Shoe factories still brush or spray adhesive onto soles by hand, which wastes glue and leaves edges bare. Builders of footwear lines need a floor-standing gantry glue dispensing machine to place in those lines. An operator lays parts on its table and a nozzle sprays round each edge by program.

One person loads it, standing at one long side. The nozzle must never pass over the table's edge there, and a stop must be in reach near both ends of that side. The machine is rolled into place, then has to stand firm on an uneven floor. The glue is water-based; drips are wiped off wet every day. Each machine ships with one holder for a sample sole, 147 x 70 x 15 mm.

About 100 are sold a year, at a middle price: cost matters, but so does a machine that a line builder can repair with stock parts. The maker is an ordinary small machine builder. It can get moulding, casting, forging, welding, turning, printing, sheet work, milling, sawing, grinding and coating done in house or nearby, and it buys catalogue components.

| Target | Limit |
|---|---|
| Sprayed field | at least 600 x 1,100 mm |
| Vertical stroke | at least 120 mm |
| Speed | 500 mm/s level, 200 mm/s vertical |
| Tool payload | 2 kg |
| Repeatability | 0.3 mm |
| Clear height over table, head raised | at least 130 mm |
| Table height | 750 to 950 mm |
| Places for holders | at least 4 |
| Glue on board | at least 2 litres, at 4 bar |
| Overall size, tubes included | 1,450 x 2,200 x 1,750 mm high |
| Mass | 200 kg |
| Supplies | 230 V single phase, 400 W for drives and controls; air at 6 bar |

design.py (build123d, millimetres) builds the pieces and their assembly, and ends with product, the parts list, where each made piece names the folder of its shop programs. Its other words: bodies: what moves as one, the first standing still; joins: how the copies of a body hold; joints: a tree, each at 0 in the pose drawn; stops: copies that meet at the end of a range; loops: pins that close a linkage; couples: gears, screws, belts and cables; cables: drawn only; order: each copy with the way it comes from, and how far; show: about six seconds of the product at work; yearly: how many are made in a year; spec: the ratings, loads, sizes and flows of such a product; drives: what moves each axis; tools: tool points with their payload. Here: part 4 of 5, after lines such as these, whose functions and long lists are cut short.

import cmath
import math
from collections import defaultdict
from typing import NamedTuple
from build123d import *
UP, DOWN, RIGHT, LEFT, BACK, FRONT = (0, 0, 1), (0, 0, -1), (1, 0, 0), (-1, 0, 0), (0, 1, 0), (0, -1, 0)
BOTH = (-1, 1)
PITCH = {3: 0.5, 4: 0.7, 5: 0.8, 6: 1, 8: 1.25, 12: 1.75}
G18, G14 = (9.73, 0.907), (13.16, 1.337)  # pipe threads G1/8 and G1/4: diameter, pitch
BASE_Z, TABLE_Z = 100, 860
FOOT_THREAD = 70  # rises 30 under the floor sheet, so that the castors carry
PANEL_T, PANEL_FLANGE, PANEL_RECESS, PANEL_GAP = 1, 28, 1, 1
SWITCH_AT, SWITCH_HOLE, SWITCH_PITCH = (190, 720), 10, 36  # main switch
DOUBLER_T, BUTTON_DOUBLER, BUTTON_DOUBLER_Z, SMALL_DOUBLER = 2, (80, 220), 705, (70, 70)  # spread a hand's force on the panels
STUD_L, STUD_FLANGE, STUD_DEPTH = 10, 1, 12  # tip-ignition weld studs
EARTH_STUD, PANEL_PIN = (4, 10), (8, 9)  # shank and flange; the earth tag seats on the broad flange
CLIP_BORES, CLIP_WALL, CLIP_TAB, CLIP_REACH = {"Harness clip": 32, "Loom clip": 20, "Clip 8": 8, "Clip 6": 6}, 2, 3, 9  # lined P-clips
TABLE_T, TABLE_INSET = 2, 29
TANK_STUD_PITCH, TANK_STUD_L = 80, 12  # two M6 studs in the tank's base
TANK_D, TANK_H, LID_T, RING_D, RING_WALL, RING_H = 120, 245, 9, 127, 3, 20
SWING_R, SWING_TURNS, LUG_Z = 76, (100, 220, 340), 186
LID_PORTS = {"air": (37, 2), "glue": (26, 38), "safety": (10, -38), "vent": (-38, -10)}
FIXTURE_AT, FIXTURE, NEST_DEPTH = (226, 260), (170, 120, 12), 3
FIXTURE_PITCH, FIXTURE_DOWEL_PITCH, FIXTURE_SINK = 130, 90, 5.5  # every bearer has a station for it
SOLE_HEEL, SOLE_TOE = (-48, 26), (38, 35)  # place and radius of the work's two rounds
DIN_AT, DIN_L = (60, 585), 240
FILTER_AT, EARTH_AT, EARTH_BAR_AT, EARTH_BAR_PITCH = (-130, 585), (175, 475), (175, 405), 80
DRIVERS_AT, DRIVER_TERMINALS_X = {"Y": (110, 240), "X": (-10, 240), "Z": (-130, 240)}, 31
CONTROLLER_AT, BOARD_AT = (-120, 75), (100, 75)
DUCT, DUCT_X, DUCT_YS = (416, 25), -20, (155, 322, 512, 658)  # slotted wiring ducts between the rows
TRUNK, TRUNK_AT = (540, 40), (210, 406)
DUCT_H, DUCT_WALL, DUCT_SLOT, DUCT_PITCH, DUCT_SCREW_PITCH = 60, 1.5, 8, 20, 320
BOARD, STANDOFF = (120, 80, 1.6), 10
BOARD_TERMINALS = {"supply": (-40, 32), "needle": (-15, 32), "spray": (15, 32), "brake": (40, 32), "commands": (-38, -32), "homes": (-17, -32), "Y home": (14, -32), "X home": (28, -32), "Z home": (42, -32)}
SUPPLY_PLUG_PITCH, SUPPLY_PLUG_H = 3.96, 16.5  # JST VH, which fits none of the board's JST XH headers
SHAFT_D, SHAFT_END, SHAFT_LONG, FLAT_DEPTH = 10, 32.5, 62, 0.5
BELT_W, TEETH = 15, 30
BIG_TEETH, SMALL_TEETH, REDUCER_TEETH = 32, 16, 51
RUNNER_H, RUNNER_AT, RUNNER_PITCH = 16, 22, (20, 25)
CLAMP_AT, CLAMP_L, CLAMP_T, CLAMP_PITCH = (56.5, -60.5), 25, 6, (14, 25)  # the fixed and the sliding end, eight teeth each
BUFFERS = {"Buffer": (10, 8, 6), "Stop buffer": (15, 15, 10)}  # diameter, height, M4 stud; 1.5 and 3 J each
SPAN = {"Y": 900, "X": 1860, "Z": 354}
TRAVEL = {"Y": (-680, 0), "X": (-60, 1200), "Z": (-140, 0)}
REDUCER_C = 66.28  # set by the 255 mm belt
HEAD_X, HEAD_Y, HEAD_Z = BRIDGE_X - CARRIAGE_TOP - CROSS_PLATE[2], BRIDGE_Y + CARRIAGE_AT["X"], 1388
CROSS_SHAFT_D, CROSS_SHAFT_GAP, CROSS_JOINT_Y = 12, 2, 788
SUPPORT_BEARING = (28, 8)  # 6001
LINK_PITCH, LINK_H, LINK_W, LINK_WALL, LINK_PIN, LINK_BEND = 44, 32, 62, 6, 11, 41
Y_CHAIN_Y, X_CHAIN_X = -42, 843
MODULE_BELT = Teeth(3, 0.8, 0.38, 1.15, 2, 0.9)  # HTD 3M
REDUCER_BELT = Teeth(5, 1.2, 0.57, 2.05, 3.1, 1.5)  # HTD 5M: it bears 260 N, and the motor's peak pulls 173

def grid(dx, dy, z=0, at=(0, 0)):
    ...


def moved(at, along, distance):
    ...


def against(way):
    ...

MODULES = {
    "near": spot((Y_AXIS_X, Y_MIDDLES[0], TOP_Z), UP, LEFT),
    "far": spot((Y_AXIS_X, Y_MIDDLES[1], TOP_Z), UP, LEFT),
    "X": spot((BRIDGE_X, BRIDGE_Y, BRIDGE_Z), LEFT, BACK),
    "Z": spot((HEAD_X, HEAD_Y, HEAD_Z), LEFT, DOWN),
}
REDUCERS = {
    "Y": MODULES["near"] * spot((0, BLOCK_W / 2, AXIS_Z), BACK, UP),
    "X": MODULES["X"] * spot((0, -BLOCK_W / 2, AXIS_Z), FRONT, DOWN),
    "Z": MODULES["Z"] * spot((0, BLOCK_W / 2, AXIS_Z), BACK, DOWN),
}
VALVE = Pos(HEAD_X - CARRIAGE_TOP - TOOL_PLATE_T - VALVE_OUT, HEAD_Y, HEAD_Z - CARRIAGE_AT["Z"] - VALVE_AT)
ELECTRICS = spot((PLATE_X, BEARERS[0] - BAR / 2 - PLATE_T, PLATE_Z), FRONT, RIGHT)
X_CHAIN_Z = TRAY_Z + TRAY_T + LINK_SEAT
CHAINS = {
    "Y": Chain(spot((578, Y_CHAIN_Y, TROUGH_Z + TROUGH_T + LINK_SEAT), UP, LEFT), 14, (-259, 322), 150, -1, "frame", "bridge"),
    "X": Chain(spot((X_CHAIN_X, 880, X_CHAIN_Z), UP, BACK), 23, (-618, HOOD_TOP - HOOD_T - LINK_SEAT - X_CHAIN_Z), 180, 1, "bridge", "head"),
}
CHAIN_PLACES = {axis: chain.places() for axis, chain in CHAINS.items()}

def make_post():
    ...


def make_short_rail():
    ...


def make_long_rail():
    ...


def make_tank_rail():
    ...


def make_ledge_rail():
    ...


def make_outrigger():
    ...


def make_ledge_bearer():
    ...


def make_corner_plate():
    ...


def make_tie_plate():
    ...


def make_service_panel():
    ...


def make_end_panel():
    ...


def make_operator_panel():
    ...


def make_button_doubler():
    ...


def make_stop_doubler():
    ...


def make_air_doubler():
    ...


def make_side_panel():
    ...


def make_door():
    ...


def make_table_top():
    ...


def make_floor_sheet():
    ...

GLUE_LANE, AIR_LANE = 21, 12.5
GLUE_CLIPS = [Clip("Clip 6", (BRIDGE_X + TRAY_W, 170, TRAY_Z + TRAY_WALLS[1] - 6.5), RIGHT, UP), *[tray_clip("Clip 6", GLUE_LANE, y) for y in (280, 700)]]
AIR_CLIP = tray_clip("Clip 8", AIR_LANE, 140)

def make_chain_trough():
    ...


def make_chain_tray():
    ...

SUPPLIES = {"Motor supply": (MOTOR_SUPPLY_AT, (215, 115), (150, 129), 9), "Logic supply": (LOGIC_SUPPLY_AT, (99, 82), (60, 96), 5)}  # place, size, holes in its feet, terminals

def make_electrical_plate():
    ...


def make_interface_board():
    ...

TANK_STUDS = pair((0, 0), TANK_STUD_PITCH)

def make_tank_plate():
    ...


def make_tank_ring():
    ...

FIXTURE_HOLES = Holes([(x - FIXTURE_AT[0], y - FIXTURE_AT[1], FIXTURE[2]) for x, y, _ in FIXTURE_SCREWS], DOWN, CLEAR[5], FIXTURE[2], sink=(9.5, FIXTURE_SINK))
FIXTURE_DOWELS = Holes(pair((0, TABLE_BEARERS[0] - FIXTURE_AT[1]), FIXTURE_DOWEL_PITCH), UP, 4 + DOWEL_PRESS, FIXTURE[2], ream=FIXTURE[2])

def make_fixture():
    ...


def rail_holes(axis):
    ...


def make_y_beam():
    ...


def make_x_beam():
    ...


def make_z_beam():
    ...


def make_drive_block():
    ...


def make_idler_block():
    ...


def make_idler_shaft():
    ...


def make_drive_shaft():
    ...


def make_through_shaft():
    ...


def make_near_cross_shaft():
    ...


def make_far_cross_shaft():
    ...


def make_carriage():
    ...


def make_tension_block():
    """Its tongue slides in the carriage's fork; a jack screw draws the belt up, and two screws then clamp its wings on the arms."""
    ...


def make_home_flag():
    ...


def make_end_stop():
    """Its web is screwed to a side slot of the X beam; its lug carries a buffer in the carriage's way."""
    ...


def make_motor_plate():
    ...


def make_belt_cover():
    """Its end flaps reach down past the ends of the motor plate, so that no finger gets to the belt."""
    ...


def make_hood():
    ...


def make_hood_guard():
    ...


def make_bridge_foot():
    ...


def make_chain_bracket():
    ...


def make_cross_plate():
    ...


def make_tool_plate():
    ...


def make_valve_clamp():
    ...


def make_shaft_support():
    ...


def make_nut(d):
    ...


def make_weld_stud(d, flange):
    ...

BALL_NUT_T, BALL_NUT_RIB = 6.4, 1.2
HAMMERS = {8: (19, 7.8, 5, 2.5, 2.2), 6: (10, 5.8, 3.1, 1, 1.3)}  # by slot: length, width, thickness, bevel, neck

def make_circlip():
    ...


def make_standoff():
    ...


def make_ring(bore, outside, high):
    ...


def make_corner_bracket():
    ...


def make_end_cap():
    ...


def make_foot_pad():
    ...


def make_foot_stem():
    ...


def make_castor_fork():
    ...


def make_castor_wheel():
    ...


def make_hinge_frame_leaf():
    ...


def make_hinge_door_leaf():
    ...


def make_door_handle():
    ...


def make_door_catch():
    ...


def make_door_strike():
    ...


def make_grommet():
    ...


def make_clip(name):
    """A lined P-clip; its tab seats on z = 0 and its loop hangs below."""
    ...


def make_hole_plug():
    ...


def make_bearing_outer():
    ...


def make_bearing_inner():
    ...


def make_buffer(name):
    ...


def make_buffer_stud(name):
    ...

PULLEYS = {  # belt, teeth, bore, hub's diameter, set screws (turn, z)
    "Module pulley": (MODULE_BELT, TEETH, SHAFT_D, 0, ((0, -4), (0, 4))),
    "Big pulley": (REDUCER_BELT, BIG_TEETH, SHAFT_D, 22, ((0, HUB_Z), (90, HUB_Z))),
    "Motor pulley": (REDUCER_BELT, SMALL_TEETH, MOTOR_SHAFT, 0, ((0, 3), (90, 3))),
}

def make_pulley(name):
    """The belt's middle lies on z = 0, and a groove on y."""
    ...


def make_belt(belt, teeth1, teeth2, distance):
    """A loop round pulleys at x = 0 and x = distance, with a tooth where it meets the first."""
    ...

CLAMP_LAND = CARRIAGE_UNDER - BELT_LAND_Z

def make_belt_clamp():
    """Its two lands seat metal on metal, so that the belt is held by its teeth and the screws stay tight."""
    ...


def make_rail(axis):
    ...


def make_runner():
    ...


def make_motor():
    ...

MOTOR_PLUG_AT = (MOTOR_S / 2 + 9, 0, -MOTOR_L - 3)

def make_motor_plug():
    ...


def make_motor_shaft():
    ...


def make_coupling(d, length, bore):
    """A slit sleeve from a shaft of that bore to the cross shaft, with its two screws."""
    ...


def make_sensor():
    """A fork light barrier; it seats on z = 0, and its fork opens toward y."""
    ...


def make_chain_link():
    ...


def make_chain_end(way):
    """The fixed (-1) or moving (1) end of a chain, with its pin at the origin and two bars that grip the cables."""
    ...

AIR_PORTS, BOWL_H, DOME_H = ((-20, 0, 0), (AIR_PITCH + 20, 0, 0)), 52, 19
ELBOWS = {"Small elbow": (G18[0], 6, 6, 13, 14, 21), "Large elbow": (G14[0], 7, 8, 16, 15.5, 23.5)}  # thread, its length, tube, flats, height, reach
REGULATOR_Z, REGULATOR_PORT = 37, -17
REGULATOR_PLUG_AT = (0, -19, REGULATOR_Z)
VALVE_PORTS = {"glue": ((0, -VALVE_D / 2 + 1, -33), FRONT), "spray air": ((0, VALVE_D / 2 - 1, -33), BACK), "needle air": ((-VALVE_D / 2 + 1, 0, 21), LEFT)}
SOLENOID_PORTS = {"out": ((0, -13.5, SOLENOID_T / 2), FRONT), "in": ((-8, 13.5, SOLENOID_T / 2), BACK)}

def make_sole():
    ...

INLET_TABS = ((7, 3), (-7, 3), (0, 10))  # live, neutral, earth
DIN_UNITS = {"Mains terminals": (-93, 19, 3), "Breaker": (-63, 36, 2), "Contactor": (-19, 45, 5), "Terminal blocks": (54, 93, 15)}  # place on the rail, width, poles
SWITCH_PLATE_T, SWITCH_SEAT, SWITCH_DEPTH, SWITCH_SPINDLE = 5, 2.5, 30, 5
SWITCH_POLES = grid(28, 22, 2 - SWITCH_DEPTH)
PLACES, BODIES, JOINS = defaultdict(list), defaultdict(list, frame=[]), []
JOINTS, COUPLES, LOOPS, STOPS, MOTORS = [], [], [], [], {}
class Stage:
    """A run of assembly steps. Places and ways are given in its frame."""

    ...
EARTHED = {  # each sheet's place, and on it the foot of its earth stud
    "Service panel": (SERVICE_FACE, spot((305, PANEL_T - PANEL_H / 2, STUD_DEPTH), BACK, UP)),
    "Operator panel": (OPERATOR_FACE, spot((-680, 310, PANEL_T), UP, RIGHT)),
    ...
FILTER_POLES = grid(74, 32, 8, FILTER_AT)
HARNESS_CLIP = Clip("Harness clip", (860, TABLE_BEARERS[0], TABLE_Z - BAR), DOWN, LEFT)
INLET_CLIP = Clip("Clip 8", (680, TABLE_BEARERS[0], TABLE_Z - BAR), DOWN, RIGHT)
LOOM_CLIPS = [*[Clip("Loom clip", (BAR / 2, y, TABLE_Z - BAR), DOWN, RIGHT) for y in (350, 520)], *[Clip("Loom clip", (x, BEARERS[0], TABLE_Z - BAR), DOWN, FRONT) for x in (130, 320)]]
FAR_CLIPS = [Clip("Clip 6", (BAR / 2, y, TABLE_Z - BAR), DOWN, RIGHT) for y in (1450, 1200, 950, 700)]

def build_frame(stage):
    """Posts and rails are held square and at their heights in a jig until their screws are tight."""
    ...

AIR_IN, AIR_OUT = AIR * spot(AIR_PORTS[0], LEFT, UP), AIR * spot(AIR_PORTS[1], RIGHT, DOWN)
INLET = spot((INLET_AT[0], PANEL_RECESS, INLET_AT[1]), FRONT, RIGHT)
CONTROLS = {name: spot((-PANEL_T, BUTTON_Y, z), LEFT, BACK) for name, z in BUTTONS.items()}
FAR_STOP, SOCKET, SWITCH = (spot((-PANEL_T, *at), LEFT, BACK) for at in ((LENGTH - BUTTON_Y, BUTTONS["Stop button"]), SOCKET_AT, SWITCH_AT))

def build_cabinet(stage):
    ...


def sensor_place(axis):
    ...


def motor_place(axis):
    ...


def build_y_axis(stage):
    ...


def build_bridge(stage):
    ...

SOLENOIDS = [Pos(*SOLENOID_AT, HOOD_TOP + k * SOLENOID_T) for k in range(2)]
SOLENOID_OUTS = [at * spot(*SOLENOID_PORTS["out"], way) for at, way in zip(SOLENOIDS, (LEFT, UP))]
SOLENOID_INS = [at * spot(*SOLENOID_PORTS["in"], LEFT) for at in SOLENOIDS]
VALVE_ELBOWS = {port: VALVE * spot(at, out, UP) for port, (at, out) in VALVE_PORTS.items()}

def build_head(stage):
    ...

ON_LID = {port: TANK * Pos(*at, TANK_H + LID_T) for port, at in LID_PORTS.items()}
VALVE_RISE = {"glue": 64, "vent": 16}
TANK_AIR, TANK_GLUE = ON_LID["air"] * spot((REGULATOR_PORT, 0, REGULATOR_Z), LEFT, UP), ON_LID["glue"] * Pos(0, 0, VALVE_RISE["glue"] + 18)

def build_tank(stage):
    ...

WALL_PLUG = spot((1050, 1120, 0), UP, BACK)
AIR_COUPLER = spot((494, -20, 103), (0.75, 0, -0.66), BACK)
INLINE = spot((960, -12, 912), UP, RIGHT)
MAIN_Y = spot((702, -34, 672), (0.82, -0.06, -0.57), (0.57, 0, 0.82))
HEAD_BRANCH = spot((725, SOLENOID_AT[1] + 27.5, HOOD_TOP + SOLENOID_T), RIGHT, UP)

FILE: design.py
def build_loose_parts(stage):
    stage.fit("Mains plug", INLET, FRONT, join=("Mains inlet-1", "press"))  # its spring contacts grip the inlet's pins
    stage.fit("Wall plug", WALL_PLUG, UP)
    stage.fit("Air coupler", AIR_COUPLER, FRONT)
    stage.fit("Tube branch 8", MAIN_Y, FRONT)
    stage.put([stage.place("Inline plug", INLINE), stage.place("Inline socket", INLINE * Rot(180, 0, 0))], RIGHT)  # they hang between their two cables
    stage.within(body="head").fit("Tube branch 6", HEAD_BRANCH, UP)
    table = Pos(*FIXTURE_AT, TABLE_Z + TABLE_T)
    nest = stage.aside("fixture", table)
    fixture = nest.fit("Fixture")
    nest.dowels("Dowel 4x12", FIXTURE_DOWELS, fixture, TABLE_T + 1)
    stage.put(nest, UP)
    stage.within(table).screws("Screw M5x20", FIXTURE_HOLES.spots, UP, -FIXTURE_SINK)
    stage.fit("Sole", table * Pos(0, 0, FIXTURE[2] - NEST_DEPTH), UP, join=(fixture, "rests"))


MACHINE = Stage("machine")
for build in (build_frame, build_cabinet, build_y_axis, build_bridge, build_head, build_tank, build_loose_parts):
    build(MACHINE)
JOINTS = list({joint["name"]: joint for joint in reversed(JOINTS)}.values())[::-1]  # both Y modules turn on one shaft
JOINTS.sort(key=lambda joint: joint["name"] not in TRAVEL)


# Cables and tubes

def route(body, *points, first=None, last=None, lane=(0, 0)):
    """A cable's way on one body; lane sets it off from the middle of a bundle."""
    spots = [Vector(*p) for p in points]
    chords = [(b - a).normalized() for a, b in zip(spots, spots[1:])]
    ways = [Vector(*first) if first else chords[0], *[a + b for a, b in zip(chords, chords[1:])], Vector(*last) if last else chords[-1]]
    side, through = Vector(0.1, 0.2, 1).cross(ways[0]), []
    for at, way in zip(spots, [way.normalized() for way in ways]):
        side = (side - way * side.dot(way)).normalized()
        through.append([body, [round(v, 1) for v in at + side * lane[0] + way.cross(side) * lane[1]], [round(v, 3) for v in way]])
    return through


def free_bend(before, points, after):
    """Two parts of a cable's way, joined by a smooth bend through points."""
    body, start, _ = before[-1]
    return before + route(body, start, *points, after[0][1])[1:-1] + after


def at_part(body, frame, at, heading):
    part = Stage(body, frame)
    return [[body, part.point(at), part.way(heading)]]


def backward(through):
    return [[body, at, [-v for v in way]] for body, at, way in reversed(through)]


def port(body, frame, mouth, out):
    """The end of a tube, pushed 12 into its fitting."""
    return at_part(body, frame, moved(mouth, out, -12), out) + at_part(body, frame, moved(mouth, out, 4), out)


def from_elbow(body, frame, name="Small elbow"):
    *_, high, reach = ELBOWS[name]
    return port(body, frame, (reach, 0, high), RIGHT)


def through_chain(axis, lane):
    chain, (*links, last) = CHAINS[axis], CHAIN_PLACES[axis]
    stations = [(chain.carrier, chain.frame, -LINK_PITCH), *[(f"{axis} link {k}", at, LINK_PITCH / 2) for k, at in enumerate(links, 1)], (chain.mover, last, LINK_PITCH)]
    return [point for body, at, x in stations for point in at_part(body, at, (x, lane, 0), RIGHT)]


def cable(d, finish, *parts):
    return {"d": d, "finish": finish, "through": [point for part in parts for point in part]}


def pole(name, k, row=1):
    """A terminal on the electrical plate: row 1 is the upper or right one."""
    if name in DIN_UNITS:
        x, width, poles = DIN_UNITS[name]
        return DIN_AT[0] + x + (k - (poles - 1) / 2) * width / poles, DIN_AT[1] + 31 * row, 42
    if name in SUPPLIES:
        (x, y), (length, _), _, poles = SUPPLIES[name]
        return x + length / 2 - 8, y + (k - (poles - 1) / 2) * 9.5, 19
    if name == "Filter":
        return moved(FILTER_POLES[row + 1 + k], UP, 12)
    if name == "Earth":
        return EARTH_AT[0] + 6 * math.cos(2 * k), EARTH_AT[1] + 6 * math.sin(2 * k), 1
    if name == "Earth bar":
        return EARTH_BAR_AT[0], EARTH_BAR_AT[1] + (k - 4.5) * 7, 10
    if name == "Board":
        return BOARD_AT[0] + BOARD_TERMINALS[k][0], BOARD_AT[1] + BOARD_TERMINALS[k][1], STANDOFF + BOARD[2]
    x, y = (CONTROLLER_AT[0] + 63 * row, CONTROLLER_AT[1]) if name == "Controller" else (DRIVERS_AT[name][0] + DRIVER_TERMINALS_X, DRIVERS_AT[name][1])
    return x, y + (k - 8.5) * 5.08, 21


BEND = 3.2  # a wire's bend radius, in diameters


def bent(d, *corners):
    """A wire's way over the electrical plate: straight runs with a bend at each corner."""
    spots = [Vector(*corner) for corner in corners]
    ways = [(b - a).normalized() for a, b in zip(spots, spots[1:])]
    stations = [(spots[0], ways[0])]
    for corner, before, after in zip(spots[1:], ways, ways[1:]):
        reach = BEND * d * math.tan(math.radians(before.get_angle(after)) / 2)
        stations += [(corner - before * reach, before), (corner + after * reach, after)]
    return [point for at, way in (*stations, (spots[-1], ways[-1])) for point in at_part("frame", ELECTRICS, tuple(at), tuple(way))]


def into_duct(d, at, plug_h=0):
    """The corners from a terminal, straight out of its plug, through the nearest slot to the middle of a duct."""
    x, y, z = at
    lane = min(DUCT_YS, key=lambda lane: abs(lane - y))
    slot, run = DUCT_X + DUCT_PITCH * round((x - DUCT_X) / DUCT_PITCH), abs(lane - y)
    high = min(DUCT_H - 3.5 - d / 2, z + BEND * d + max(plug_h, run / 5))
    return [at, (x, y, high), (x + (slot - x) * run / (run - DUCT[1] / 2), lane, high)]


def by_trunk(start, end):
    return [] if start[1] == end[1] else [(TRUNK_AT[0], *start[1:]), (TRUNK_AT[0], *end[1:])]


def wire(d, finish, start, end, plug_h=0):
    out, back = into_duct(d, start), into_duct(d, end, plug_h)[::-1]
    return cable(d, finish, bent(d, *out, *by_trunk(out[-1], back[0]), *back))


def up_trunk(d, start, lane=0):
    """From a terminal to the open top of the trunk, and forward under the table."""
    out, top = into_duct(d, start), TRUNK_AT[1] + TRUNK[0] / 2 + 28
    x, (_, y, high) = TRUNK_AT[0] + lane, out[-1]
    return bent(d, *out, (x, y, high), (x, top, high), (x, top, 100))


def through_clips(clips, lane=(0, 0), body="frame"):
    """Through P-clips; lane is off the middle of the loop, away from the screw and toward the seat."""
    return [point for clip in clips for y in (12, -12) for point in at_part(body, clip.place(), (-lane[0], y, lane[1] - CLIP_BORES[clip.name] / 2 - CLIP_WALL), FRONT)]


def ring_lane(k):
    return 7.5 * math.cos(k * math.pi / 5), 7.5 * math.sin(k * math.pi / 5)


def duct_mouth(lane=(0, 0)):
    return DUCT_X - DUCT[0] / 2 - 5, DUCT_YS[-1] + lane[1], DUCT_H / 2 + lane[0]


def by_loom(d, lane, end, clips=LOOM_CLIPS):
    """Along the loom into the top duct, and on to a terminal."""
    mouth, back = duct_mouth(lane), into_duct(d, end)[::-1]
    return through_clips(clips, lane) + bent(d, mouth, *by_trunk((0, DUCT_YS[-1], mouth[2]), back[0]), *back)


def from_tag(name):
    face, foot = EARTHED[name]
    return at_part("door" if name == "Door" else "frame", face * foot, (6, 0, STUD_FLANGE + 1), (0.6, 0, 0.8))


def from_contact(button, side=1):
    return at_part("frame", button, (5, 13 * side, -44 - DOUBLER_T), DOWN) + at_part("frame", button, (5, 13 * side, -54), DOWN)


BLACK, GREY, CLEAR_TUBE = "black rubber", "#8d9094 plastic", "#e4e6e2 plastic"
LIVE, NEUTRAL, EARTH, RED = "brown plastic", "blue plastic", "#9ab520 plastic", "red plastic"
TREFOIL, QUAD = ((-1.5, -0.9), (1.5, -0.9), (0, 1.5)), ((-1.6, -1.6), (-1.6, 1.6), (1.6, -1.6), (1.6, 1.6))  # lanes of three and of four cores


def mains_wiring():
    """Two sheathed cables: from the inlet to the mains terminals, and from there to the main switch and back to the breaker."""

    def from_inlet(lane=(0, 0)):
        x, y, _ = pole("Mains terminals", 1)
        return at_part("frame", INLET, (lane[0], 5 + lane[1], -70), DOWN) + through_clips([INLET_CLIP], lane) + at_part("frame", ELECTRICS, (x + lane[0], y + lane[1], 80), DOWN)

    def from_switch(lane=(0, 0)):
        return at_part("frame", SWITCH, (*lane, -SWITCH_DEPTH - 40), DOWN) + route("frame", (100, 225, 750), (62, 285, 795), first=(0, 0.8, 0.6), lane=lane)

    wires = [cable(8, GREY, from_inlet()), cable(9, GREY, from_switch(), through_clips(LOOM_CLIPS), at_part("frame", ELECTRICS, duct_mouth(), RIGHT))]
    for k, (colour, tab, lane) in enumerate(zip((LIVE, NEUTRAL, EARTH), INLET_TABS, TREFOIL)):
        wires.append(cable(3, colour, *[at_part("frame", INLET, (*tab, z), DOWN) for z in (-31, -47)], from_inlet(lane), at_part("frame", ELECTRICS, pole("Mains terminals", k), DOWN)))
    for k, (at, lane) in enumerate(zip(SWITCH_POLES, QUAD)):
        end = pole("Mains terminals", k, -1) if k < 2 else pole("Breaker", k - 2)
        wires.append(cable(3, (LIVE, NEUTRAL)[k % 2], at_part("frame", SWITCH, moved(at, DOWN, PANEL_T + 1), DOWN), from_switch(lane), by_loom(3, lane, end)))
    for k, colour in enumerate((LIVE, NEUTRAL)):
        wires += [wire(3, colour, pole("Breaker", k, -1), pole("Filter", k)), wire(3, colour, pole("Filter", k, -1), pole("Logic supply", 4 - k))]
    return wires + [wire(3, LIVE, pole("Filter", 0, -1), pole("Contactor", 0)), wire(3, LIVE, pole("Contactor", 0, -1), pole("Motor supply", 8)), wire(3, NEUTRAL, pole("Filter", 1, -1), pole("Motor supply", 7))]


def earth_wiring():
    screw, bar = pole("Earth", 2), pole("Earth bar", 9)
    wires = [wire(3, EARTH, pole("Mains terminals", 2, -1), pole("Earth", 1)), cable(3, EARTH, bent(3, screw, (*screw[:2], 24), (*bar[:2], 24), bar))]
    wires += [wire(3, EARTH, pole("Earth bar", 8 - k), end) for k, end in enumerate((pole("Motor supply", 6), pole("Logic supply", 2)))]
    ways = {
        "Service panel": through_clips([HARNESS_CLIP], (10, 9)) + route("frame", (795, 150, 795), (782, 60, 790)),
        "Door": through_clips([HARNESS_CLIP], (-10, 9)) + route("frame", (860, 230, 740), (870, 170, 660), (885, 115, 720)),  # its slack lets the door swing
        "Side panel": route("frame", (895, 475, 815), (906, 520, 785), (910, 660, 780), (930, 730, 790)),
        "Table top": route("frame", (878, 460, 838), (884, 425, 836)),
    }
    wires += [cable(3, EARTH, up_trunk(3, pole("Earth bar", k), 10), way, backward(from_tag(name))) for k, (name, way) in enumerate(ways.items())]
    return wires + [
        cable(3, EARTH, from_tag("Operator panel"), by_loom(3, ring_lane(0), pole("Earth bar", 4))),
        cable(3, EARTH, from_tag("End panel"), from_far_end(2), by_loom(3, ring_lane(1), pole("Earth bar", 5), LOOM_CLIPS[2:])),
    ]


def from_far_end(k):
    return backward(through_clips(FAR_CLIPS[::-1], TREFOIL[k]))


def control_wiring():
    """Terminal blocks: 0 to 4 are 0 V, 5 to 9 are 24 V, 10 to 14 the switched 36 V. Contactor: mains, 36 V, 24 V, holding contact, coil."""

    def to_loom(button, side=1):
        return from_contact(button, side) + at_part("frame", button, (50, 13 * side, -90), RIGHT)

    def to_far_clips(side, k):
        return from_contact(FAR_STOP, side) + at_part("frame", FAR_STOP, (-25, 13 * side, -75), LEFT) + from_far_end(k)

    switched, held, coil = pole("Contactor", 2, -1), pole("Contactor", 3), pole("Contactor", 4)
    wires = [wire(3, RED, pole("Motor supply", 0), pole("Contactor", 1)), wire(3, RED, pole("Contactor", 1, -1), pole("Terminal blocks", 10, -1))]
    for k, axis in enumerate(DRIVERS_AT):
        wires += [wire(3, RED, pole("Terminal blocks", 11 + k, -1), pole(axis, 17)), wire(3, BLACK, pole("Motor supply", 5 - k), pole(axis, 16)), wire(4, GREY, pole("Controller", 17 - 3 * k), pole(axis, 1))]
    for k, colour in enumerate((BLACK, RED)):
        wires += [wire(2.5, colour, pole("Logic supply", k), pole("Terminal blocks", 5 * k, -1)), wire(2.5, colour, pole("Terminal blocks", 5 * k + 1, -1), pole("Controller", 17 - k, -1))]
    wires += [wire(2.5, RED, *run) for run in ((pole("Terminal blocks", 7), pole("Contactor", 2)), (switched, pole("Controller", 15, -1)), (pole("Contactor", 3, -1), coil))]
    wires.append(wire(2.5, BLACK, pole("Terminal blocks", 4, -1), pole("Contactor", 4, -1)))
    for side, colour, start in zip(BOTH, (RED, BLACK), (switched, pole("Terminal blocks", 3, -1))):
        wires.append(wire(2.5, colour, start, moved(pole("Board", "supply"), RIGHT, side * SUPPLY_PLUG_PITCH / 2), SUPPLY_PLUG_H))
    wires += [wire(5, GREY, pole("Controller", k), pole("Board", end)) for k, end in ((5, "commands"), (1, "homes"))]
    stop, reset = CONTROLS["Stop button"], CONTROLS["Reset button"]
    return wires + [
        cable(2.5, RED, to_loom(stop), by_loom(2.5, ring_lane(2), pole("Terminal blocks", 8))),
        cable(2.5, RED, to_loom(stop, -1), through_clips(LOOM_CLIPS[:2], ring_lane(3)), backward(to_far_clips(-1, 0))),
        cable(2.5, RED, to_far_clips(1, 1), by_loom(2.5, ring_lane(3), held, LOOM_CLIPS[2:])),
        *[cable(2.5, RED, to_loom(reset, side), by_loom(2.5, ring_lane(4 + k), end)) for k, (side, end) in enumerate(zip(BOTH, (held, coil)))],
        *[cable(4.5, GREY, to_loom(CONTROLS[name]), by_loom(4.5, ring_lane(6 + k), pole("Controller", 3 * k, -1))) for k, name in enumerate(("Start button", "Pause button"))],
        cable(4.5, GREY, at_part("frame", SOCKET, (0, 0, -13), DOWN), at_part("frame", SOCKET, (40, -60, -70), (0.5, -0.87, 0)), by_loom(4.5, ring_lane(8), pole("Controller", 9, -1))),
    ]


HARNESS = ((830, 90, 735), (837, 25, 742), (845, -12, 748), (880, -38, 768), (918, -45, 797), (926, -45, 826), (900, -43, 840), (850, -42, 836))
OVER_FOOT = ((880, -40, 1196), (877, -22, 1218), (862, 12, 1220), (846, 60, 1196))
UNDER_HOOD = ((843, 196, 1390), (832, 186, 1358), (818, 208, 1332))
# The motor cables cross as they leave the Y chain, so that each has room for a bend of three diameters
X_MOTOR_BEND = ((898, -50, 1199), (903, -68, 1214), (896, -89, 1216), (883, -103, 1203))
Z_MOTOR_BENDS = ((889, -58, 1197), (890, -47, 1217), (879, -29, 1228)), ((840, 193, 1387), (828, 190, 1348), (819, 206, 1333), (799, 268, 1340))
UP_POST = ((826, 90, 750), (836, 22, 756), (852, -12, 762), (895, -20, 782), (936, -18, 818), (959, -12, 862))
ALONG_POST = ((961, 2, 975), (960, 50, 1040), (960, 76, 1120))


def in_tray(lane, start=130):
    return route("bridge", (X_CHAIN_X - lane, start, X_CHAIN_Z - 8), (X_CHAIN_X - lane, 760, X_CHAIN_Z - 8)) + through_chain("X", lane)


def in_harness(d, start, strand):
    """From a terminal through the clip under the table."""
    return up_trunk(d, start, strand[0] + 5) + through_clips([HARNESS_CLIP], (-strand[0], strand[1]))


def to_bridge(d, start, lane, strand):
    return in_harness(d, start, strand) + route("frame", *HARNESS, lane=strand) + through_chain("Y", lane)


def to_head(d, start, lane, strand):
    return to_bridge(d, start, lane, strand) + route("bridge", *OVER_FOOT, lane=strand)[1:] + in_tray(lane)


def into_motor(body, axis, at, heading):
    return at_part(body, REDUCERS[axis] * motor_place(axis), moved(MOTOR_PLUG_AT, at, 1), heading)


def into_sensor(body, key, axis, side):
    return at_part(body, MODULES[key] * sensor_place(axis), (side * 5, 10, 8), (-side, 0, 0))


def machine_wiring():
    return [
        cable(9, BLACK, in_harness(9, pole("Y", 9), (0, -11)), route("frame", *UP_POST, last=UP), at_part("frame", INLINE, (0, 0, -28), UP)),
        cable(9, BLACK, port("frame", INLINE, (0, 0, 40), UP), route("frame", *ALONG_POST), into_motor("frame", "Y", (-4.5, -17, 0), BACK)),
        cable(4, BLACK, in_harness(4, pole("Board", "Y home"), (0, 12)), route("frame", *UP_POST[:-1], lane=(5, 4.5)), route("frame", (972, -6, 865), (968, 30, 930), (945, 58, 985), (890, 66, 1050), (868, 62, 1108)), into_sensor("frame", "near", "Y", -1)),
        cable(9, BLACK, free_bend(to_bridge(9, pole("X", 9), 2, (5, -4)), X_MOTOR_BEND, into_motor("bridge", "X", (-4.5, 0, 16), DOWN))),
        cable(4, BLACK, to_bridge(4, pole("Board", "X home"), 11, (-8, 4)), route("bridge", *OVER_FOOT[:-1], lane=(-8, 4))[1:], route("bridge", (820, 70, 1240), (782, 125, 1245)), into_sensor("bridge", "X", "X", -1)),
        cable(9, BLACK, free_bend(to_bridge(9, pole("Z", 9), 19, (-5, -4)), Z_MOTOR_BENDS[0], route("bridge", *OVER_FOOT, lane=(5, -4))[2:]),
              free_bend(in_tray(2), Z_MOTOR_BENDS[1], into_motor("head", "Z", (-4.5, -17, 0), BACK))),
        cable(4, BLACK, to_head(4, pole("Board", "brake"), -5, (-4, 7)), route("head", *UNDER_HOOD, (803, 255, 1332), lane=(7, 0)), into_motor("head", "Z", (-4.5, -17, -10), BACK)),
        cable(4, BLACK, to_head(4, pole("Board", "Z home"), -10, (0, 4)), route("head", *UNDER_HOOD, (770, 250, 1330), lane=(7, 5)), into_sensor("head", "Z", "Z", -1)),
        *[cable(4, BLACK, to_head(4, pole("Board", name), -15 - 5 * k, (4 + 4 * k, 7 - 4 * k)), route("head", (860 + 5 * k, 185, 1388), (861 + 5 * k, 152, 1392), (862 + 3 * k, 148 - 5 * k, 1418 + 12 * k)), at_part("head", at, (47, -30, 9), BACK))
          for k, (name, at) in enumerate(zip(("needle", "spray"), SOLENOIDS))],
        cable(26, GREY, route("frame", *HARNESS[2:5], first=(0.5, -0.8, 0.3), last=(0.5, 0, 0.85))),  # spiral wrap
        cable(24, GREY, route("bridge", *OVER_FOOT[:3])),
        cable(12, GREY, route("frame", *ALONG_POST)),
        cable(12, GREY, route("frame", *UP_POST, last=UP)[3:]),
        cable(20, GREY, route("head", *UNDER_HOOD, (803, 255, 1332), lane=(3, 0))[1:3]),
        cable(7, BLACK, at_part("frame", INLET, (-23, 5, 18), LEFT), route("frame", (724, -14, 735), (738, -14, 685), (760, -18, 634), (827, -28, 566), (934, -34, 474), (995, 5, 432), (1015, 315, 337), (1022, 520, 275), (1035, 800, 140), (1046, 1020, 24), first=DOWN), at_part("frame", WALL_PLUG, (1, 0, 10), RIGHT)),
    ]


COIL_TIE, COIL_CENTRES = (464, -24, 336), ((556, 350), (553, 322), (548, 302), (540, 304), (536, 318))


def coil():
    """The spare length of the supply tube, hanging in loops that a tie gathers."""
    spots = []
    for loop, (x, z) in enumerate(COIL_CENTRES):
        arm = complex(COIL_TIE[0] - x, COIL_TIE[2] - z)
        arm *= 1 + 4 * (-1) ** loop / abs(arm)
        for k in range(8):
            at = arm * cmath.rect(1, k * math.pi / 4)
            spots.append((x + at.real, COIL_TIE[1] + 9 - 4.5 * loop - (8 * loop - 8) * math.sin(k * math.pi / 8), z + at.imag))
    return spots


def tubing():
    """The loose loops are long enough for the whole travel of Y and Z."""

    def branch(body, frame, side, outlet):
        return port(body, frame, (side * (outlet + 4) / 2, 0, 38), UP)

    def stem(body, frame):
        return port(body, frame, (0, 0, 0), DOWN)

    rising = {"needle air": ((612, 212, 1266), (620, 182, 1335), (668, 143, 1388), (733, 172, 1464), (752, 255, 1537), (781, 250, 1508), (762, 195, 1455)), "spray air": ((622, 232, 1266), (626, 192, 1345), (676, 140, 1400), (735, 185, 1476), (764, 275, 1560), (800, 250, 1519))}
    return [
        cable(8, CLEAR_TUBE, port("frame", AIR_IN, (0, 0, 18.5), UP), route("frame", (540, -30, 680), (528, -25, 567), (505, -12, 450), *coil(), moved(COIL_TIE, FRONT, 15), (450, -44, 275), (450, -30, 190)), backward(port("frame", AIR_COUPLER, (0, 0, 0), DOWN))),
        cable(8, CLEAR_TUBE, from_elbow("frame", AIR_OUT, "Large elbow"), backward(stem("frame", MAIN_Y))),
        cable(8, CLEAR_TUBE, branch("frame", MAIN_Y, 1, 8), route("frame", (765, -42, 645), (805, -50, 672), (867, -66, 753), (913, -70, 822), (945, -45, 850), (975, 30, 847), (1000, 200, 830), (1054, 380, 815), (1119, 560, 861), (1176, 680, 963), (1195, 760, 1096), (1174, 790, 1171), (1130, 805, 1206), (1090, 812, 1204)), backward(from_elbow("frame", TANK_AIR, "Large elbow"))),
        cable(8, CLEAR_TUBE, branch("frame", MAIN_Y, -1, 8), route("frame", (781, -62, 634), (853, -110, 634), (951, -170, 669), (1017, -205, 739), (1039, -210, 821)), route("bridge", (969, -170, 1010), (922, -130, 1101), (888, -84, 1185), (862, -48, 1228), (835, 40, 1218)), backward(through_clips([AIR_CLIP], body="bridge")), in_tray(AIR_LANE, 260),
              route("head", (828, 190, 1386), (816, 155, 1378), (816, 142, 1420), (800, 160, 1474), (745, 200, 1476), (698, 228, 1452)), backward(stem("head", HEAD_BRANCH))),
        *[cable(6, CLEAR_TUBE, branch("head", HEAD_BRANCH, side, 6), backward(from_elbow("head", at))) for side, at in zip(BOTH, SOLENOID_INS)],
        *[cable(6, CLEAR_TUBE, from_elbow("slide", VALVE_ELBOWS[name]), route("slide", *way[:2]), route("head", *way[2:]), backward(from_elbow("head", at))) for (name, way), at in zip(rising.items(), SOLENOID_OUTS)],
        cable(2.5, "white plastic", route("slide", *[(613 + 17 * math.cos(k * math.pi / 4), 233 + 34 * math.sin(k * math.pi / 4), 1270) for k in range(-3, 6)], (590, 198, 1276))),  # ties
        cable(2.5, BLACK, route("frame", *[(COIL_TIE[0] + 11 * math.cos(k * math.pi / 4), COIL_TIE[1] - 3 + 18 * math.sin(k * math.pi / 4), COIL_TIE[2] - 4 * math.cos(k * math.pi / 4)) for k in range(9)])),
        cable(6, CLEAR_TUBE, port("frame", TANK_GLUE, (0, 0, 18.5), UP), route("frame", (1111, 900, 1282), (1126, 1030, 1328), (1133, 1120, 1310), (1105, 1040, 1241), (1058, 780, 1185)), route("bridge", (1008, 480, 1206), (935, 275, 1228)),
              backward(through_clips(GLUE_CLIPS[:1], body="bridge")), route("bridge", (860, 125, 1222), (826, 165, 1208), first=LEFT), backward(through_clips(GLUE_CLIPS[:0:-1], body="bridge")), through_chain("X", GLUE_LANE),
              route("head", (818, 185, 1386), (795, 150, 1392), (713, 148, 1400), (650, 158, 1378)), route("slide", (602, 250, 1335), (608, 255, 1235), (598, 205, 1195), (634, 190, 1160)), backward(from_elbow("slide", VALVE_ELBOWS["glue"]))),
    ]

def show():
    x, y = FIXTURE_AT[0] - VALVE.position.X, FIXTURE_AT[1] - HEAD_Y
    (heel, narrow), (toe, wide) = SOLE_HEEL, SOLE_TOE
    edge = [(toe + wide - 10, 0), (toe, wide - 10), (heel, narrow - 10), (heel - narrow + 10, 0), (heel, 10 - narrow), (toe, 10 - wide), (toe + wide - 10, 0)]
    path = [((x + edge[0][0], y, 0), 400), *[((x + dx, y + dy, -110), 160) for dx, dy in edge], ((x + edge[0][0], y, 0), 200), ((-100, 700, 0), 500), ((0, 0, 0), 500)]
    steps, here = [], Vector()
    for target, speed in path:
        leg = Vector(*target) - here
        count = math.ceil(max(abs(leg.X), abs(leg.Y), 1) / LINK_PITCH)
        for k in range(1, count + 1):
            move = dict(zip(("Y", "X", "Z"), here + leg * (k / count)))
            for axis, chain in CHAINS.items():
                bends = chain.bends(move[axis])
                first = next(k for k, bend in enumerate(bends) if bend > 25)
                move |= {f"{axis} link {k + 1}": bend - rest for k, (bend, rest) in enumerate(zip(bends, POSE_BENDS[axis])) if k not in (first, first + 2)}
            steps.append({"move": {joint: round(value, 2) for joint, value in move.items()}, "seconds": round(leg.length / count / speed, 2), "steady": True})
        here += leg
    return steps


POSE_BENDS = {axis: chain.bends() for axis, chain in CHAINS.items()}


# Pieces

def made(name, material, finish, **words):
    return {name: {"folder": name.lower().replace(" ", "_"), "material": material, "finish": finish, **words}}


def threads(d, pitch, spots, along, length, male=False):
    return [{"male": male, "d": d, "pitch": pitch, "from": list(at), "to": list(moved(at, along, length))} for at in spots]


def bought(name, *parts):
    """A unit and its parts: name, material, finish, grams and threads."""
    return {part: {"bought": name, "material": material, "finish": finish, "grams": grams, **({"threads": sum(more, [])} if more else {})} for part, material, finish, grams, *more in parts}


PROFILE, PLATE, SHEET, STAINLESS, LAMINATE = "aluminium 6063-T6", "aluminium 6061-T6", "aluminium 5052-H32", "stainless steel 304", "phenolic laminate"
STEEL, GALVANISED, MILD, SHAFT_STEEL = "steel DC01", "galvanised steel DX51D", "mild steel S235", "steel C45"
SILVER, CHAMPAGNE, ANODISED = "#d9dadd anodised aluminium", "#b5a97f anodised aluminium", "#1c1e1f anodised aluminium"
BLUE, BLACK_PAINT, DARK = "#1687e0 paint", "#24292a paint", "#202224 plastic"
STANDARDS = {"Screw": "ISO4762", "Button screw": "ISO7380", "Countersunk screw": "ISO10642", "Set screw": "ISO4026", "Nut": "ISO4032", "Clinch nut": "CLINCH", "Washer": "ISO7089", "Dowel": "ISO2338", "Wing nut": "DIN315"}
ORIGIN = [(0, 0, 0)]


def made_pieces():
    lots = [
        (PROFILE, SILVER, "Post, Short rail, Long rail, Tank rail, Ledge rail, Outrigger, Ledge bearer"),
        (PROFILE, CHAMPAGNE, "Y beam, X beam, Z beam"),
        (PLATE, ANODISED, "Drive block, Idler block, Carriage, Tension block, Bridge foot, Cross plate, Shaft support, End stop"),
        (PLATE, "aluminium", "Motor plate, Tool plate, Valve clamp"),
        (STAINLESS, "stainless steel", "Service panel, End panel, Operator panel, Side panel, Door, Table top, Chain trough, Chain tray, Tank plate, Tank ring, Home flag, Chain bracket"),
        (SHEET, "aluminium", "Floor sheet"),
        (GALVANISED, "zinc steel", "Electrical plate, Button doubler, Stop doubler, Air doubler"),
        (MILD, BLACK_PAINT, "Corner plate, Tie plate"),
        (STEEL, BLUE, "Belt cover, Hood"),
        (STEEL, BLACK_PAINT, "Hood guard"),
        (SHAFT_STEEL, "ground steel", "Idler shaft, Drive shaft, Through shaft"),
        ("hardened shaft steel", "chrome", "Near cross shaft, Far cross shaft"),
        (LAMINATE, "#e2561b plastic", "Fixture"),
        ("FR4", "green", "Interface board"),
    ]
    return {name: entry for material, finish, names in lots for piece in names.split(", ") for name, entry in made(piece, material, finish).items()}


def fasteners():
    table = {}
    for name in PLACES:
        kind, _, size = name.rpartition(" ")
        if kind in STANDARDS:
            table[name] = {"bought": f"{STANDARDS[kind]} {size}", "finish": "blackened steel" if kind == "Set screw" else "stainless steel"}
        elif name.startswith("Hammer nut"):
            d, slot = int(name.split()[2][1:]), int(size)
            _, _, t, _, neck = HAMMERS[slot]
            table |= bought(f"serrated hammer nut for profile {40 if slot == 8 else 20}, slot {slot}, M{d}, steel", (name, "mild steel", "zinc steel", 5 if slot == 8 else 1.2, threads(d, PITCH[d], [(0, 0, neck)], DOWN, t + neck)))
        elif kind == "Ball nut":
            d = int(size[1:])
            table |= bought(f"T-slot nut for profile, slot 8, {size}, drop-in with ball, steel", (name, "mild steel", "zinc steel", 14, threads(d, PITCH[d], [(0, 0, BALL_NUT_RIB)], DOWN, BALL_NUT_RIB + BALL_NUT_T)))
    return {
        **table,
        **bought(f"earthing weld stud M4 x {STUD_L} with a {EARTH_STUD[1]} flange, stainless A2-50", ("Earth stud", STAINLESS, "stainless steel", 1, threads(4, 0.7, [(0, 0, STUD_L)], DOWN, STUD_L - 1.5, True))),
        **bought(f"plain weld pin 8 x {STUD_L}, stainless A2-50", ("Panel pin", STAINLESS, "stainless steel", 4)),
        "Hardened clinch nut M3": {"bought": "CLINCH M3", "material": "hardened stainless steel 17-4PH", "finish": "stainless steel"},  # for sheet to 90 HRB
        **bought("panel nut M16x1", ("Socket nut", "brass", "chrome", 3, threads(16, 1, ORIGIN, UP, 3))),
        **bought("hexagon standoff M3 x 10, male and female", ("Standoff", "brass", "brass", 2, threads(3, 0.5, ORIGIN, DOWN, 6, True), threads(3, 0.5, [(0, 0, STANDOFF)], DOWN, 6))),
        "Circlip": {"bought": "shaft circlip DIN 471 10 x 1, groove 9.6 x 1.1", "material": "spring steel", "finish": "blackened spring steel", "grams": 0.5, "flexible": True},
    }


def cabinet_parts():
    return {
        **bought("die-cast corner bracket for profile 40", ("Corner bracket", "aluminium A380", "aluminium", 45)),
        **bought("end cap for profile 40 x 40", ("End cap", "PA6", "#2a2f55 plastic", 7)),
        **bought("levelling foot M12, pad 80", ("Foot stem", "mild steel", "chrome", 330, threads(12, 1.75, [(0, 0, 39)], UP, FOOT_THREAD, True)), ("Foot pad", "rubber", "#ee8a24 plastic", 65)),
        **bought("transport castor, 50 mm nylon wheel, plate 60 square, 70 kg", ("Castor fork", "mild steel", "zinc steel", 180), ("Castor wheel", "PA6", "#e8e2cf plastic", 30)),
        **bought("butt hinge 50 x 62 for profile 40", ("Hinge frame leaf", "zinc", BLACK_PAINT, 55), ("Hinge door leaf", "zinc", BLACK_PAINT, 48)),
        **bought("snap-in recessed pull 100 x 26", ("Door handle", "ABS", "chrome", 15)),
        **bought("magnetic catch for profile 40, 40 N", ("Door catch", "PA6", DARK, 40)),
        **bought("self-adhesive strike plate 40 x 16", ("Door strike", "mild steel", "zinc steel", 6)),
        **bought("rubber grommet for a 50 hole", ("Grommet", "rubber", BLACK, 15)),
        **{name: {"bought": f"lined P-clip {bore}, 15 wide", "material": "mild steel", "finish": "zinc steel", "grams": round(3 + bore / 2)} for name, bore in CLIP_BORES.items()},
        **bought("snap-in plug for a 10 hole", ("Hole plug", "PA6", DARK, 1)),
        "Sole": {"bought": "shoe sole", "material": "foam", "finish": "#4a3327 plastic", "grams": 40, "prop": True},
    }


def drive_parts():
    table = {
        **bought("flanged ball bearing F6900-2RS, 10 x 22 x 6", ("Flanged bearing outer", "bearing steel", "ground steel", 8), ("Flanged bearing inner", "bearing steel", "ground steel", 3)),
        **bought("BEARING 6001", ("Support bearing outer", "bearing steel", "ground steel", 15), ("Support bearing inner", "bearing steel", "ground steel", 7)),
        **bought("toothed clamp plate for HTD 3M belt, 15 wide, eight teeth", ("Belt clamp", "aluminium 6061", "aluminium", 13, threads(3, 0.5, grid(*CLAMP_PITCH, CLAMP_LAND), DOWN, CLAMP_T + CLAMP_LAND))),
        **bought("rigid clamp coupling 25 x 32, bores 10 and 12", ("End coupling", "aluminium 6061", "aluminium", 35)),
        **bought("rigid clamp coupling 32 x 35, bores 12", ("Middle coupling", "aluminium 6061", "#3f7a35 paint", 66)),
        **bought("fork light barrier 24 V NPN, 5 mm gap", ("Home sensor", "PBT-GF30", DARK, 6)),
        **bought("cable chain 25 x 50, pitch 44, radius 63, with end brackets and cable clamps", ("Chain link", "PA6-GF30", "#2e3335 plastic", 24), ("Chain fixed end", "PA6-GF30", "#2e3335 plastic", 25), ("Chain moving end", "PA6-GF30", "#2e3335 plastic", 25)),
        "Reducer belt": {"bought": f"timing belt round-tooth 5 mm, {BELT_W} wide, endless, {REDUCER_TEETH * REDUCER_BELT.pitch} long, {REDUCER_TEETH} teeth", "material": "rubber", "finish": BLACK, "grams": 15, "flexible": True},
    }
    for kind, rating, grams in (("Motor", "2.2 N m, 4.2 A", 1250), ("Brake motor", "1.2 N m, 3 A, 24 V power-off brake 1.3 N m", 1200)):
        table |= bought(f"closed-loop stepper motor NEMA 23 with encoder, {rating}", (kind, "laminated steel", "#6d7470 paint", grams), (f"{kind} shaft", "stainless steel 303", "ground steel", 16), (f"{kind} plug", "PA6", DARK, 14))
    for (name, (d, high, stud)), grams in zip(BUFFERS.items(), (1, 3)):
        table |= bought(f"stop buffer {d} x {high}, polyurethane 90 Shore A, stud M4 x {stud}", (f"{name} stud", "mild steel", "zinc steel", grams, threads(4, 0.7, ORIGIN, DOWN, stud, True)), (name, "TPU", BLACK, grams))
    for (name, (belt, teeth, bore, hub, screws)), grams in zip(PULLEYS.items(), (26, 94, 19)):
        outside = hub / 2 or belt.radius(teeth) - belt.land
        taps = [threads(4, 0.7, [tuple(Vector(bore / 2, 0, z).rotate(Axis.Z, turn))], tuple(Vector(1, 0).rotate(Axis.Z, turn)), outside - bore / 2) for turn, z in screws]
        table |= bought(f"flanged timing pulley {belt.pitch}M-{teeth} for a {BELT_W} mm belt, bore {bore}, tapped M4", (name, "aluminium 6061", "aluminium", grams, *taps))
    for axis, span in SPAN.items():
        length, loop = round(2 * rail_holes(axis)[-1] + 20), 2 * span + TEETH * MODULE_BELT.pitch
        table |= bought(f"profile rail and carriage miniature 15, standard, {length} long, 4.61 kN", (f"{axis} rail", "bearing steel", "ground steel", round(1.06 * length)), (f"{axis} runner", "bearing steel", "ground steel", 59, threads(3, 0.5, grid(*RUNNER_PITCH, RUNNER_H), DOWN, 4)))
        table[f"{axis} belt"] = {"bought": f"timing belt round-tooth 3 mm, 15 wide, steel cords, open, {loop} long", "material": "TPU", "finish": "#ecebe4 plastic", "grams": round(0.036 * loop), "flexible": True}
    return table


def fluid_parts():
    nipple = threads(*G14, ORIGIN, DOWN, 7, True)
    table = {
        **bought("filter-regulator and lubricator G1/4, 0.05 to 0.85 MPa, with gauge and bracket",
                 ("Air unit", "aluminium A380", "#25282a paint", 330, threads(*G14, AIR_PORTS[:1], RIGHT, 9), threads(*G14, AIR_PORTS[1:], LEFT, 9)), ("Regulator ring", "ABS", "#e0304e plastic", 2), ("Gauge", "mild steel", "chrome", 55),
                 ("Gauge dial", "aluminium", "white paint", 2), ("Sight dome", "PC", "clear", 5), ("Air bowl", "PC", "clear", 13), ("Bowl collar", "aluminium", "aluminium", 3), ("Air drain", "brass", "brass", 8),
                 ("Filter element", "bronze", "bronze", 12), ("Oil tube", "PA6", "white plastic", 1), ("Dome cap", "PA6", DARK, 1), ("Bowl plug", "brass", "brass", 8)),
        **bought("pressure tank 2.5 l, stainless, 6 bar, with regulator, gauge, safety valve, cocks, dip tube and two base studs",
                 ("Tank", STAINLESS, "chrome", 1900, threads(6, 1, TANK_STUDS, DOWN, TANK_STUD_L, True)), ("Tank seal", "rubber FKM", BLACK, 5), ("Tank lid", STAINLESS, "stainless steel", 1070, threads(*G14, [(*at, LID_T) for at in LID_PORTS.values()], DOWN, LID_T)),
                 ("Swing bolt", STAINLESS, "stainless steel", 40, threads(8, 1.25, [(0, 0, TANK_H + LID_T + 13 - LUG_Z)], DOWN, 30, True)), ("Eye nut", STAINLESS, "stainless steel", 50, threads(8, 1.25, ORIGIN, UP, 11)),
                 ("Safety valve", "brass", "#d8202c paint", 35, nipple), ("Tank regulator", "aluminium A380", "#25282a paint", 150, nipple, threads(*G14, [(REGULATOR_PORT, 0, REGULATOR_Z)], RIGHT, 9), threads(*G18, [REGULATOR_PLUG_AT], BACK, 8)),
                 ("Tank regulator ring", "ABS", "#e0304e plastic", 2),
                 ("Glue cock", "brass", "brass", 110, nipple, threads(*G14, [(0, 0, VALVE_RISE["glue"] + 18)], DOWN, 9)), ("Vent cock", "brass", "brass", 70, nipple, threads(*G14, [(0, 0, VALVE_RISE["vent"] + 18)], DOWN, 9)),
                 ("Glue lever", "mild steel", "#2456b0 plastic", 8), ("Vent lever", "mild steel", "#2456b0 plastic", 6), ("Hose tail", "brass", "brass", 14, nipple),
                 ("Tank gauge", "mild steel", "chrome", 35), ("Tank gauge dial", "aluminium", "white paint", 1), ("Regulator plug", "brass", "chrome", 4, threads(*G18, ORIGIN, DOWN, 6, True))),
        **bought("push-in elbow shut-off valve 3/2, G1/4, 8 mm tube, 10 bar", ("Air cock", "brass", DARK, 34, nipple)),
        **bought("air-operated spray valve for glue, 1 mm nozzle, 6 bar",
                 ("Spray valve", STAINLESS, "stainless steel", 260, threads(14, 1, [(0, 0, -50)], UP, 8, True), threads(6, 1, [(0, 0, -50)], UP, 6), *[threads(*G18, [at], against(out), 7) for at, out in VALVE_PORTS.values()]),
                 ("Air cap", "aluminium 6061", "#1f46b4 paint", 11, threads(14, 1, [(0, 0, -42)], DOWN, 10)), ("Nozzle", STAINLESS, "stainless steel", 10, threads(6, 1, [(0, 0, -50)], UP, 6, True))),
        **bought("solenoid valve 3/2, G1/8, 24 V 3 W, with silencer", ("Solenoid valve", "aluminium 6061", "#34373a paint", 115, *[threads(*G18, [at], against(out), 8) for at, out in SOLENOID_PORTS.values()])),
        **bought("push-in Y connector, 8 mm tubes", ("Tube branch 8", "PBT-GF30", "#e6e4dc plastic", 9)),
        **bought("push-in Y connector, 8 mm to two 6 mm tubes", ("Tube branch 6", "PBT-GF30", DARK, 7)),
        **bought("quick coupling plug for 8 mm tube", ("Air coupler", "mild steel", "chrome", 22)),
    }
    for (name, (thread, length, tube, *_)), (size, pipe), grams in zip(ELBOWS.items(), (("G1/8", G18), ("G1/4", G14)), (12, 22)):
        table |= bought(f"push-in elbow {size}, {tube} mm tube, swivelling, 10 bar", (name, "brass", DARK, grams, threads(*pipe, ORIGIN, DOWN, length, True)))
    table |= bought("push-in flow control elbow G1/8, 6 mm tube, with lock nut, 10 bar", ("Throttle elbow", "brass", "brass", 20, threads(*G18, ORIGIN, DOWN, 6, True)))
    for tube in (6, 8):
        table |= bought(f"push-in fitting G1/4, {tube} mm tube, 10 bar", (f"Straight fitting {tube}", "brass", "chrome", 17, nipple))
    return table


def electric_parts():
    neck, nut = threads(22, 1, ORIGIN, DOWN, 12, True), threads(22, 1, ORIGIN, DOWN, 13)
    table = {
        **bought("IEC 60320 C14 inlet with fuse T6.3 A, 250 V", ("Mains inlet", "PA6", DARK, 22)),
        **bought("insulating boot for a fused C14 inlet", ("Inlet boot", "PVC", DARK, 8)),
        **bought("mains cord 3 x 1 mm2, angled C13 plug, 250 V 10 A", ("Mains plug", "PVC", DARK, 28)),
        **bought("earthed mains plug, 250 V 10 A", ("Wall plug", "PVC", DARK, 35)),
        **bought("closed-loop stepper driver, 20 to 50 V, 7 A peak", ("Driver", "aluminium 6063", "#25282a paint", 250), ("Driver terminals", "PA6", "#3c9a4c plastic", 30)),
        **bought("three-axis dispensing motion controller, 24 V 8 W", ("Controller", "mild steel", "#3b4046 paint", 420), ("Controller terminals", "PA6", "#3c9a4c plastic", 30)),
        **bought("mains filter 250 V 6 A, touch-proof terminals", ("Mains filter", "mild steel", "zinc steel", 100), ("Filter terminal", "PA6", DARK, 3)),
        **bought("DIN rail 35 x 7.5, 240 long", ("DIN rail", "mild steel", "zinc steel", 80)),
        **bought("circuit breaker, two poles, C6, 230 V", ("Breaker", "PA6", "#e4e4e0 plastic", 210)),
        **bought("contactor, three poles 12 A and one auxiliary NO, coil 24 V 3 W, touch-proof", ("Contactor", "PA6", "#55595e plastic", 300)),
        **bought("main switch for panel mounting, 250 V 16 A, two poles, touch-proof",
                 ("Main switch", "PA6", DARK, 56, threads(4, 0.7, grid(SWITCH_PITCH, SWITCH_PITCH), DOWN, 12)), ("Main switch plate", "ABS", "#9a9da0 plastic", 9), ("Main switch knob", "PA6", DARK, 8)),
        **bought("terminal blocks for live, neutral and earth, 4 mm2, touch-proof", ("Mains terminals", "PA6", "#9a9da0 plastic", 30)),
        **bought("terminal blocks, fifteen poles of 4 mm2, bridged in fives", ("Terminal blocks", "PA6", "#9a9da0 plastic", 135)),
        **bought("toothed earth tag M4", ("Earth lug", "brass", "brass", 1)),
        **bought("earth bar, ten ways", ("Earth bar", "brass", "brass", 55)),
        **bought("emergency stop button 40 mm, latching, 1 NC, 24 V 3 A", ("Stop button", "PC", "red plastic", 30, neck), ("Stop contact", "PA6", DARK, 25, nut)),
        **bought("push button 22 mm with guard collar, 1 NO, 24 V 3 A", ("Start button", "PC", "green plastic", 20, neck), ("Pause button", "PC", "yellow plastic", 20, neck), ("Reset button", "PC", "blue plastic", 20, neck), ("Button contact", "PA6", DARK, 25, nut)),
        **bought("motor and encoder plug pair with jack screws and cable clamps, 15 pins, 5 A", ("Inline plug", "ABS", "#454b4e plastic", 16), ("Inline socket", "ABS", "#454b4e plastic", 16)),
        **bought("panel socket GX16, 8 pins, for the teach pendant", ("Pendant socket", "zinc", "chrome", 14, threads(16, 1, ORIGIN, DOWN, 12, True))),
    }
    for name, (length, width), grams in (("Wiring duct", DUCT, 95), ("Driver duct", DUCT, 90), ("Trunk duct", TRUNK, 135)):
        table |= bought(f"slotted wiring duct {width} x {DUCT_H}, {length} long", (name, "PVC", GREY, grams))
    for name, (length, width), grams in (("Duct lid", DUCT, 23), ("Trunk lid", TRUNK, 43)):
        table |= bought(f"snap-on lid for a {width} wiring duct, {length} long", (name, "PVC", GREY, grams))
    for name, rating, grams in zip(SUPPLIES, ("36 V 350 W", "24 V 50 W"), (800, 260)):
        table |= bought(f"enclosed power supply 230 V to {rating}, with feet and terminal cover", (name, "aluminium", "aluminium", grams), (f"{name} terminals", "PA6", DARK, 15))
    return table


def flow(medium, bar, inlet, outlet, bore):
    return {"of": medium, "bar": bar, "in": Stage("in", inlet[0]).point(inlet[1]), "out": Stage("out", outlet[0]).point(outlet[1]), "bore": bore}


def copies(name, piece):
    return [at * piece for at in PLACES[name]]


if __name__ == "__main__":
    assembly = Compound(children=[
        *copies("Post", make_post()),  # Post
        *copies("Short rail", make_short_rail()),  # Short rail
        *copies("Long rail", make_long_rail()),  # Long rail
        *copies("Tank rail", make_tank_rail()),  # Tank rail
        *copies("Ledge rail", make_ledge_rail()),  # Ledge rail
        *copies("Outrigger", make_outrigger()),  # Outrigger
        *copies("Ledge bearer", make_ledge_bearer()),  # Ledge bearer
        *copies("Y beam", make_y_beam()),  # Y beam
        *copies("X beam", make_x_beam()),  # X beam
        *copies("Z beam", make_z_beam()),  # Z beam
        *copies("Drive block", make_drive_block()),  # Drive block
        *copies("Idler block", make_idler_block()),  # Idler block
        *copies("Carriage", make_carriage()),  # Carriage
        *copies("Tension block", make_tension_block()),  # Tension block
        *copies("Bridge foot", make_bridge_foot()),  # Bridge foot
        *copies("Cross plate", make_cross_plate()),  # Cross plate
        *copies("Shaft support", make_shaft_support()),  # Shaft support
        *copies("Motor plate", make_motor_plate()),  # Motor plate
        *copies("Tool plate", make_tool_plate()),  # Tool plate
        *copies("Valve clamp", make_valve_clamp()),  # Valve clamp
        *copies("Service panel", make_service_panel()),  # Service panel
        *copies("End panel", make_end_panel()),  # End panel
        *copies("Operator panel", make_operator_panel()),  # Operator panel
        *copies("Side panel", make_side_panel()),  # Side panel
        *copies("Door", make_door()),  # Door
        *copies("Table top", make_table_top()),  # Table top
        *copies("Chain trough", make_chain_trough()),  # Chain trough
        *copies("Chain tray", make_chain_tray()),  # Chain tray
        *copies("Tank plate", make_tank_plate()),  # Tank plate
        *copies("Tank ring", make_tank_ring()),  # Tank ring
        *copies("Home flag", make_home_flag()),  # Home flag
        *copies("Chain bracket", make_chain_bracket()),  # Chain bracket
        *copies("Floor sheet", make_floor_sheet()),  # Floor sheet
        *copies("Electrical plate", make_electrical_plate()),  # Electrical plate
        *copies("Button doubler", make_button_doubler()),  # Button doubler
        *copies("Stop doubler", make_stop_doubler()),  # Stop doubler
        *copies("Air doubler", make_air_doubler()),  # Air doubler
        *copies("Corner plate", make_corner_plate()),  # Corner plate
        *copies("Tie plate", make_tie_plate()),  # Tie plate
        *copies("End stop", make_end_stop()),  # End stop
        *copies("Belt cover", make_belt_cover()),  # Belt cover
        *copies("Hood", make_hood()),  # Hood
        *copies("Hood guard", make_hood_guard()),  # Hood guard
        *copies("Idler shaft", make_idler_shaft()),  # Idler shaft
        *copies("Drive shaft", make_drive_shaft()),  # Drive shaft
        *copies("Through shaft", make_through_shaft()),  # Through shaft
        *copies("Near cross shaft", make_near_cross_shaft()),  # Near cross shaft
        *copies("Far cross shaft", make_far_cross_shaft()),  # Far cross shaft
        *copies("Fixture", make_fixture()),  # Fixture
        *copies("Interface board", make_interface_board()),  # Interface board
        *copies("Earth stud", make_weld_stud(*EARTH_STUD)),  # Earth stud
        *copies("Panel pin", make_weld_stud(*PANEL_PIN)),  # Panel pin
        *copies("Socket nut", make_nut(16)),  # Socket nut
        *copies("Standoff", make_standoff()),  # Standoff
        *copies("Circlip", make_circlip()),  # Circlip
        *copies("Corner bracket", make_corner_bracket()),  # Corner bracket
        *copies("End cap", make_end_cap()),  # End cap
        *copies("Foot stem", make_foot_stem()),  # Foot stem
        *copies("Foot pad", make_foot_pad()),  # Foot pad
        *copies("Castor fork", make_castor_fork()),  # Castor fork
        *copies("Castor wheel", make_castor_wheel()),  # Castor wheel
        *copies("Hinge frame leaf", make_hinge_frame_leaf()),  # Hinge frame leaf
        *copies("Hinge door leaf", make_hinge_door_leaf()),  # Hinge door leaf
        *copies("Door handle", make_door_handle()),  # Door handle
        *copies("Door catch", make_door_catch()),  # Door catch
        *copies("Door strike", make_door_strike()),  # Door strike
        *copies("Grommet", make_grommet()),  # Grommet
        *copies("Harness clip", make_clip("Harness clip")),  # Harness clip
        *copies("Loom clip", make_clip("Loom clip")),  # Loom clip
        *copies("Clip 8", make_clip("Clip 8")),  # Clip 8
        *copies("Clip 6", make_clip("Clip 6")),  # Clip 6
        *copies("Hole plug", make_hole_plug()),  # Hole plug
        *copies("Sole", make_sole()),  # Sole
        *copies("Flanged bearing outer", make_bearing_outer()),  # Flanged bearing outer
        *copies("Flanged bearing inner", make_bearing_inner()),  # Flanged bearing inner
        *copies("Support bearing outer", make_ring(17.1, *SUPPORT_BEARING)),  # Support bearing outer
        *copies("Support bearing inner", make_ring(CROSS_SHAFT_D, 17, SUPPORT_BEARING[1])),  # Support bearing inner
        *copies("Buffer", make_buffer("Buffer")),  # Buffer
        *copies("Buffer stud", make_buffer_stud("Buffer")),  # Buffer stud
        *copies("Stop buffer", make_buffer("Stop buffer")),  # Stop buffer
        *copies("Stop buffer stud", make_buffer_stud("Stop buffer")),  # Stop buffer stud
        *copies("Belt clamp", make_belt_clamp()),  # Belt clamp
        *copies("End coupling", make_coupling(25, 32, SHAFT_D)),  # End coupling
        *copies("Middle coupling", make_coupling(32, 35, CROSS_SHAFT_D)),  # Middle coupling
        *copies("Home sensor", make_sensor()),  # Home sensor
        *copies("Chain link", make_chain_link()),  # Chain link
        *copies("Chain fixed end", make_chain_end(-1)),  # Chain fixed end
        *copies("Chain moving end", make_chain_end(1)),  # Chain moving end
        *copies("Reducer belt", make_belt(REDUCER_BELT, BIG_TEETH, SMALL_TEETH, REDUCER_C)),  # Reducer belt
        *copies("Motor", make_motor()),  # Motor
        *copies("Motor shaft", make_motor_shaft()),  # Motor shaft
        *copies("Motor plug", make_motor_plug()),  # Motor plug
        *copies("Brake motor", make_motor()),  # Brake motor
        *copies("Brake motor shaft", make_motor_shaft()),  # Brake motor shaft
        *copies("Brake motor plug", make_motor_plug()),  # Brake motor plug
        *copies("Module pulley", make_pulley("Module pulley")),  # Module pulley
        *copies("Big pulley", make_pulley("Big pulley")),  # Big pulley
        *copies("Motor pulley", make_pulley("Motor pulley")),  # Motor pulley
        *copies("Y rail", make_rail("Y")),  # Y rail
        *copies("Y runner", make_runner()),  # Y runner
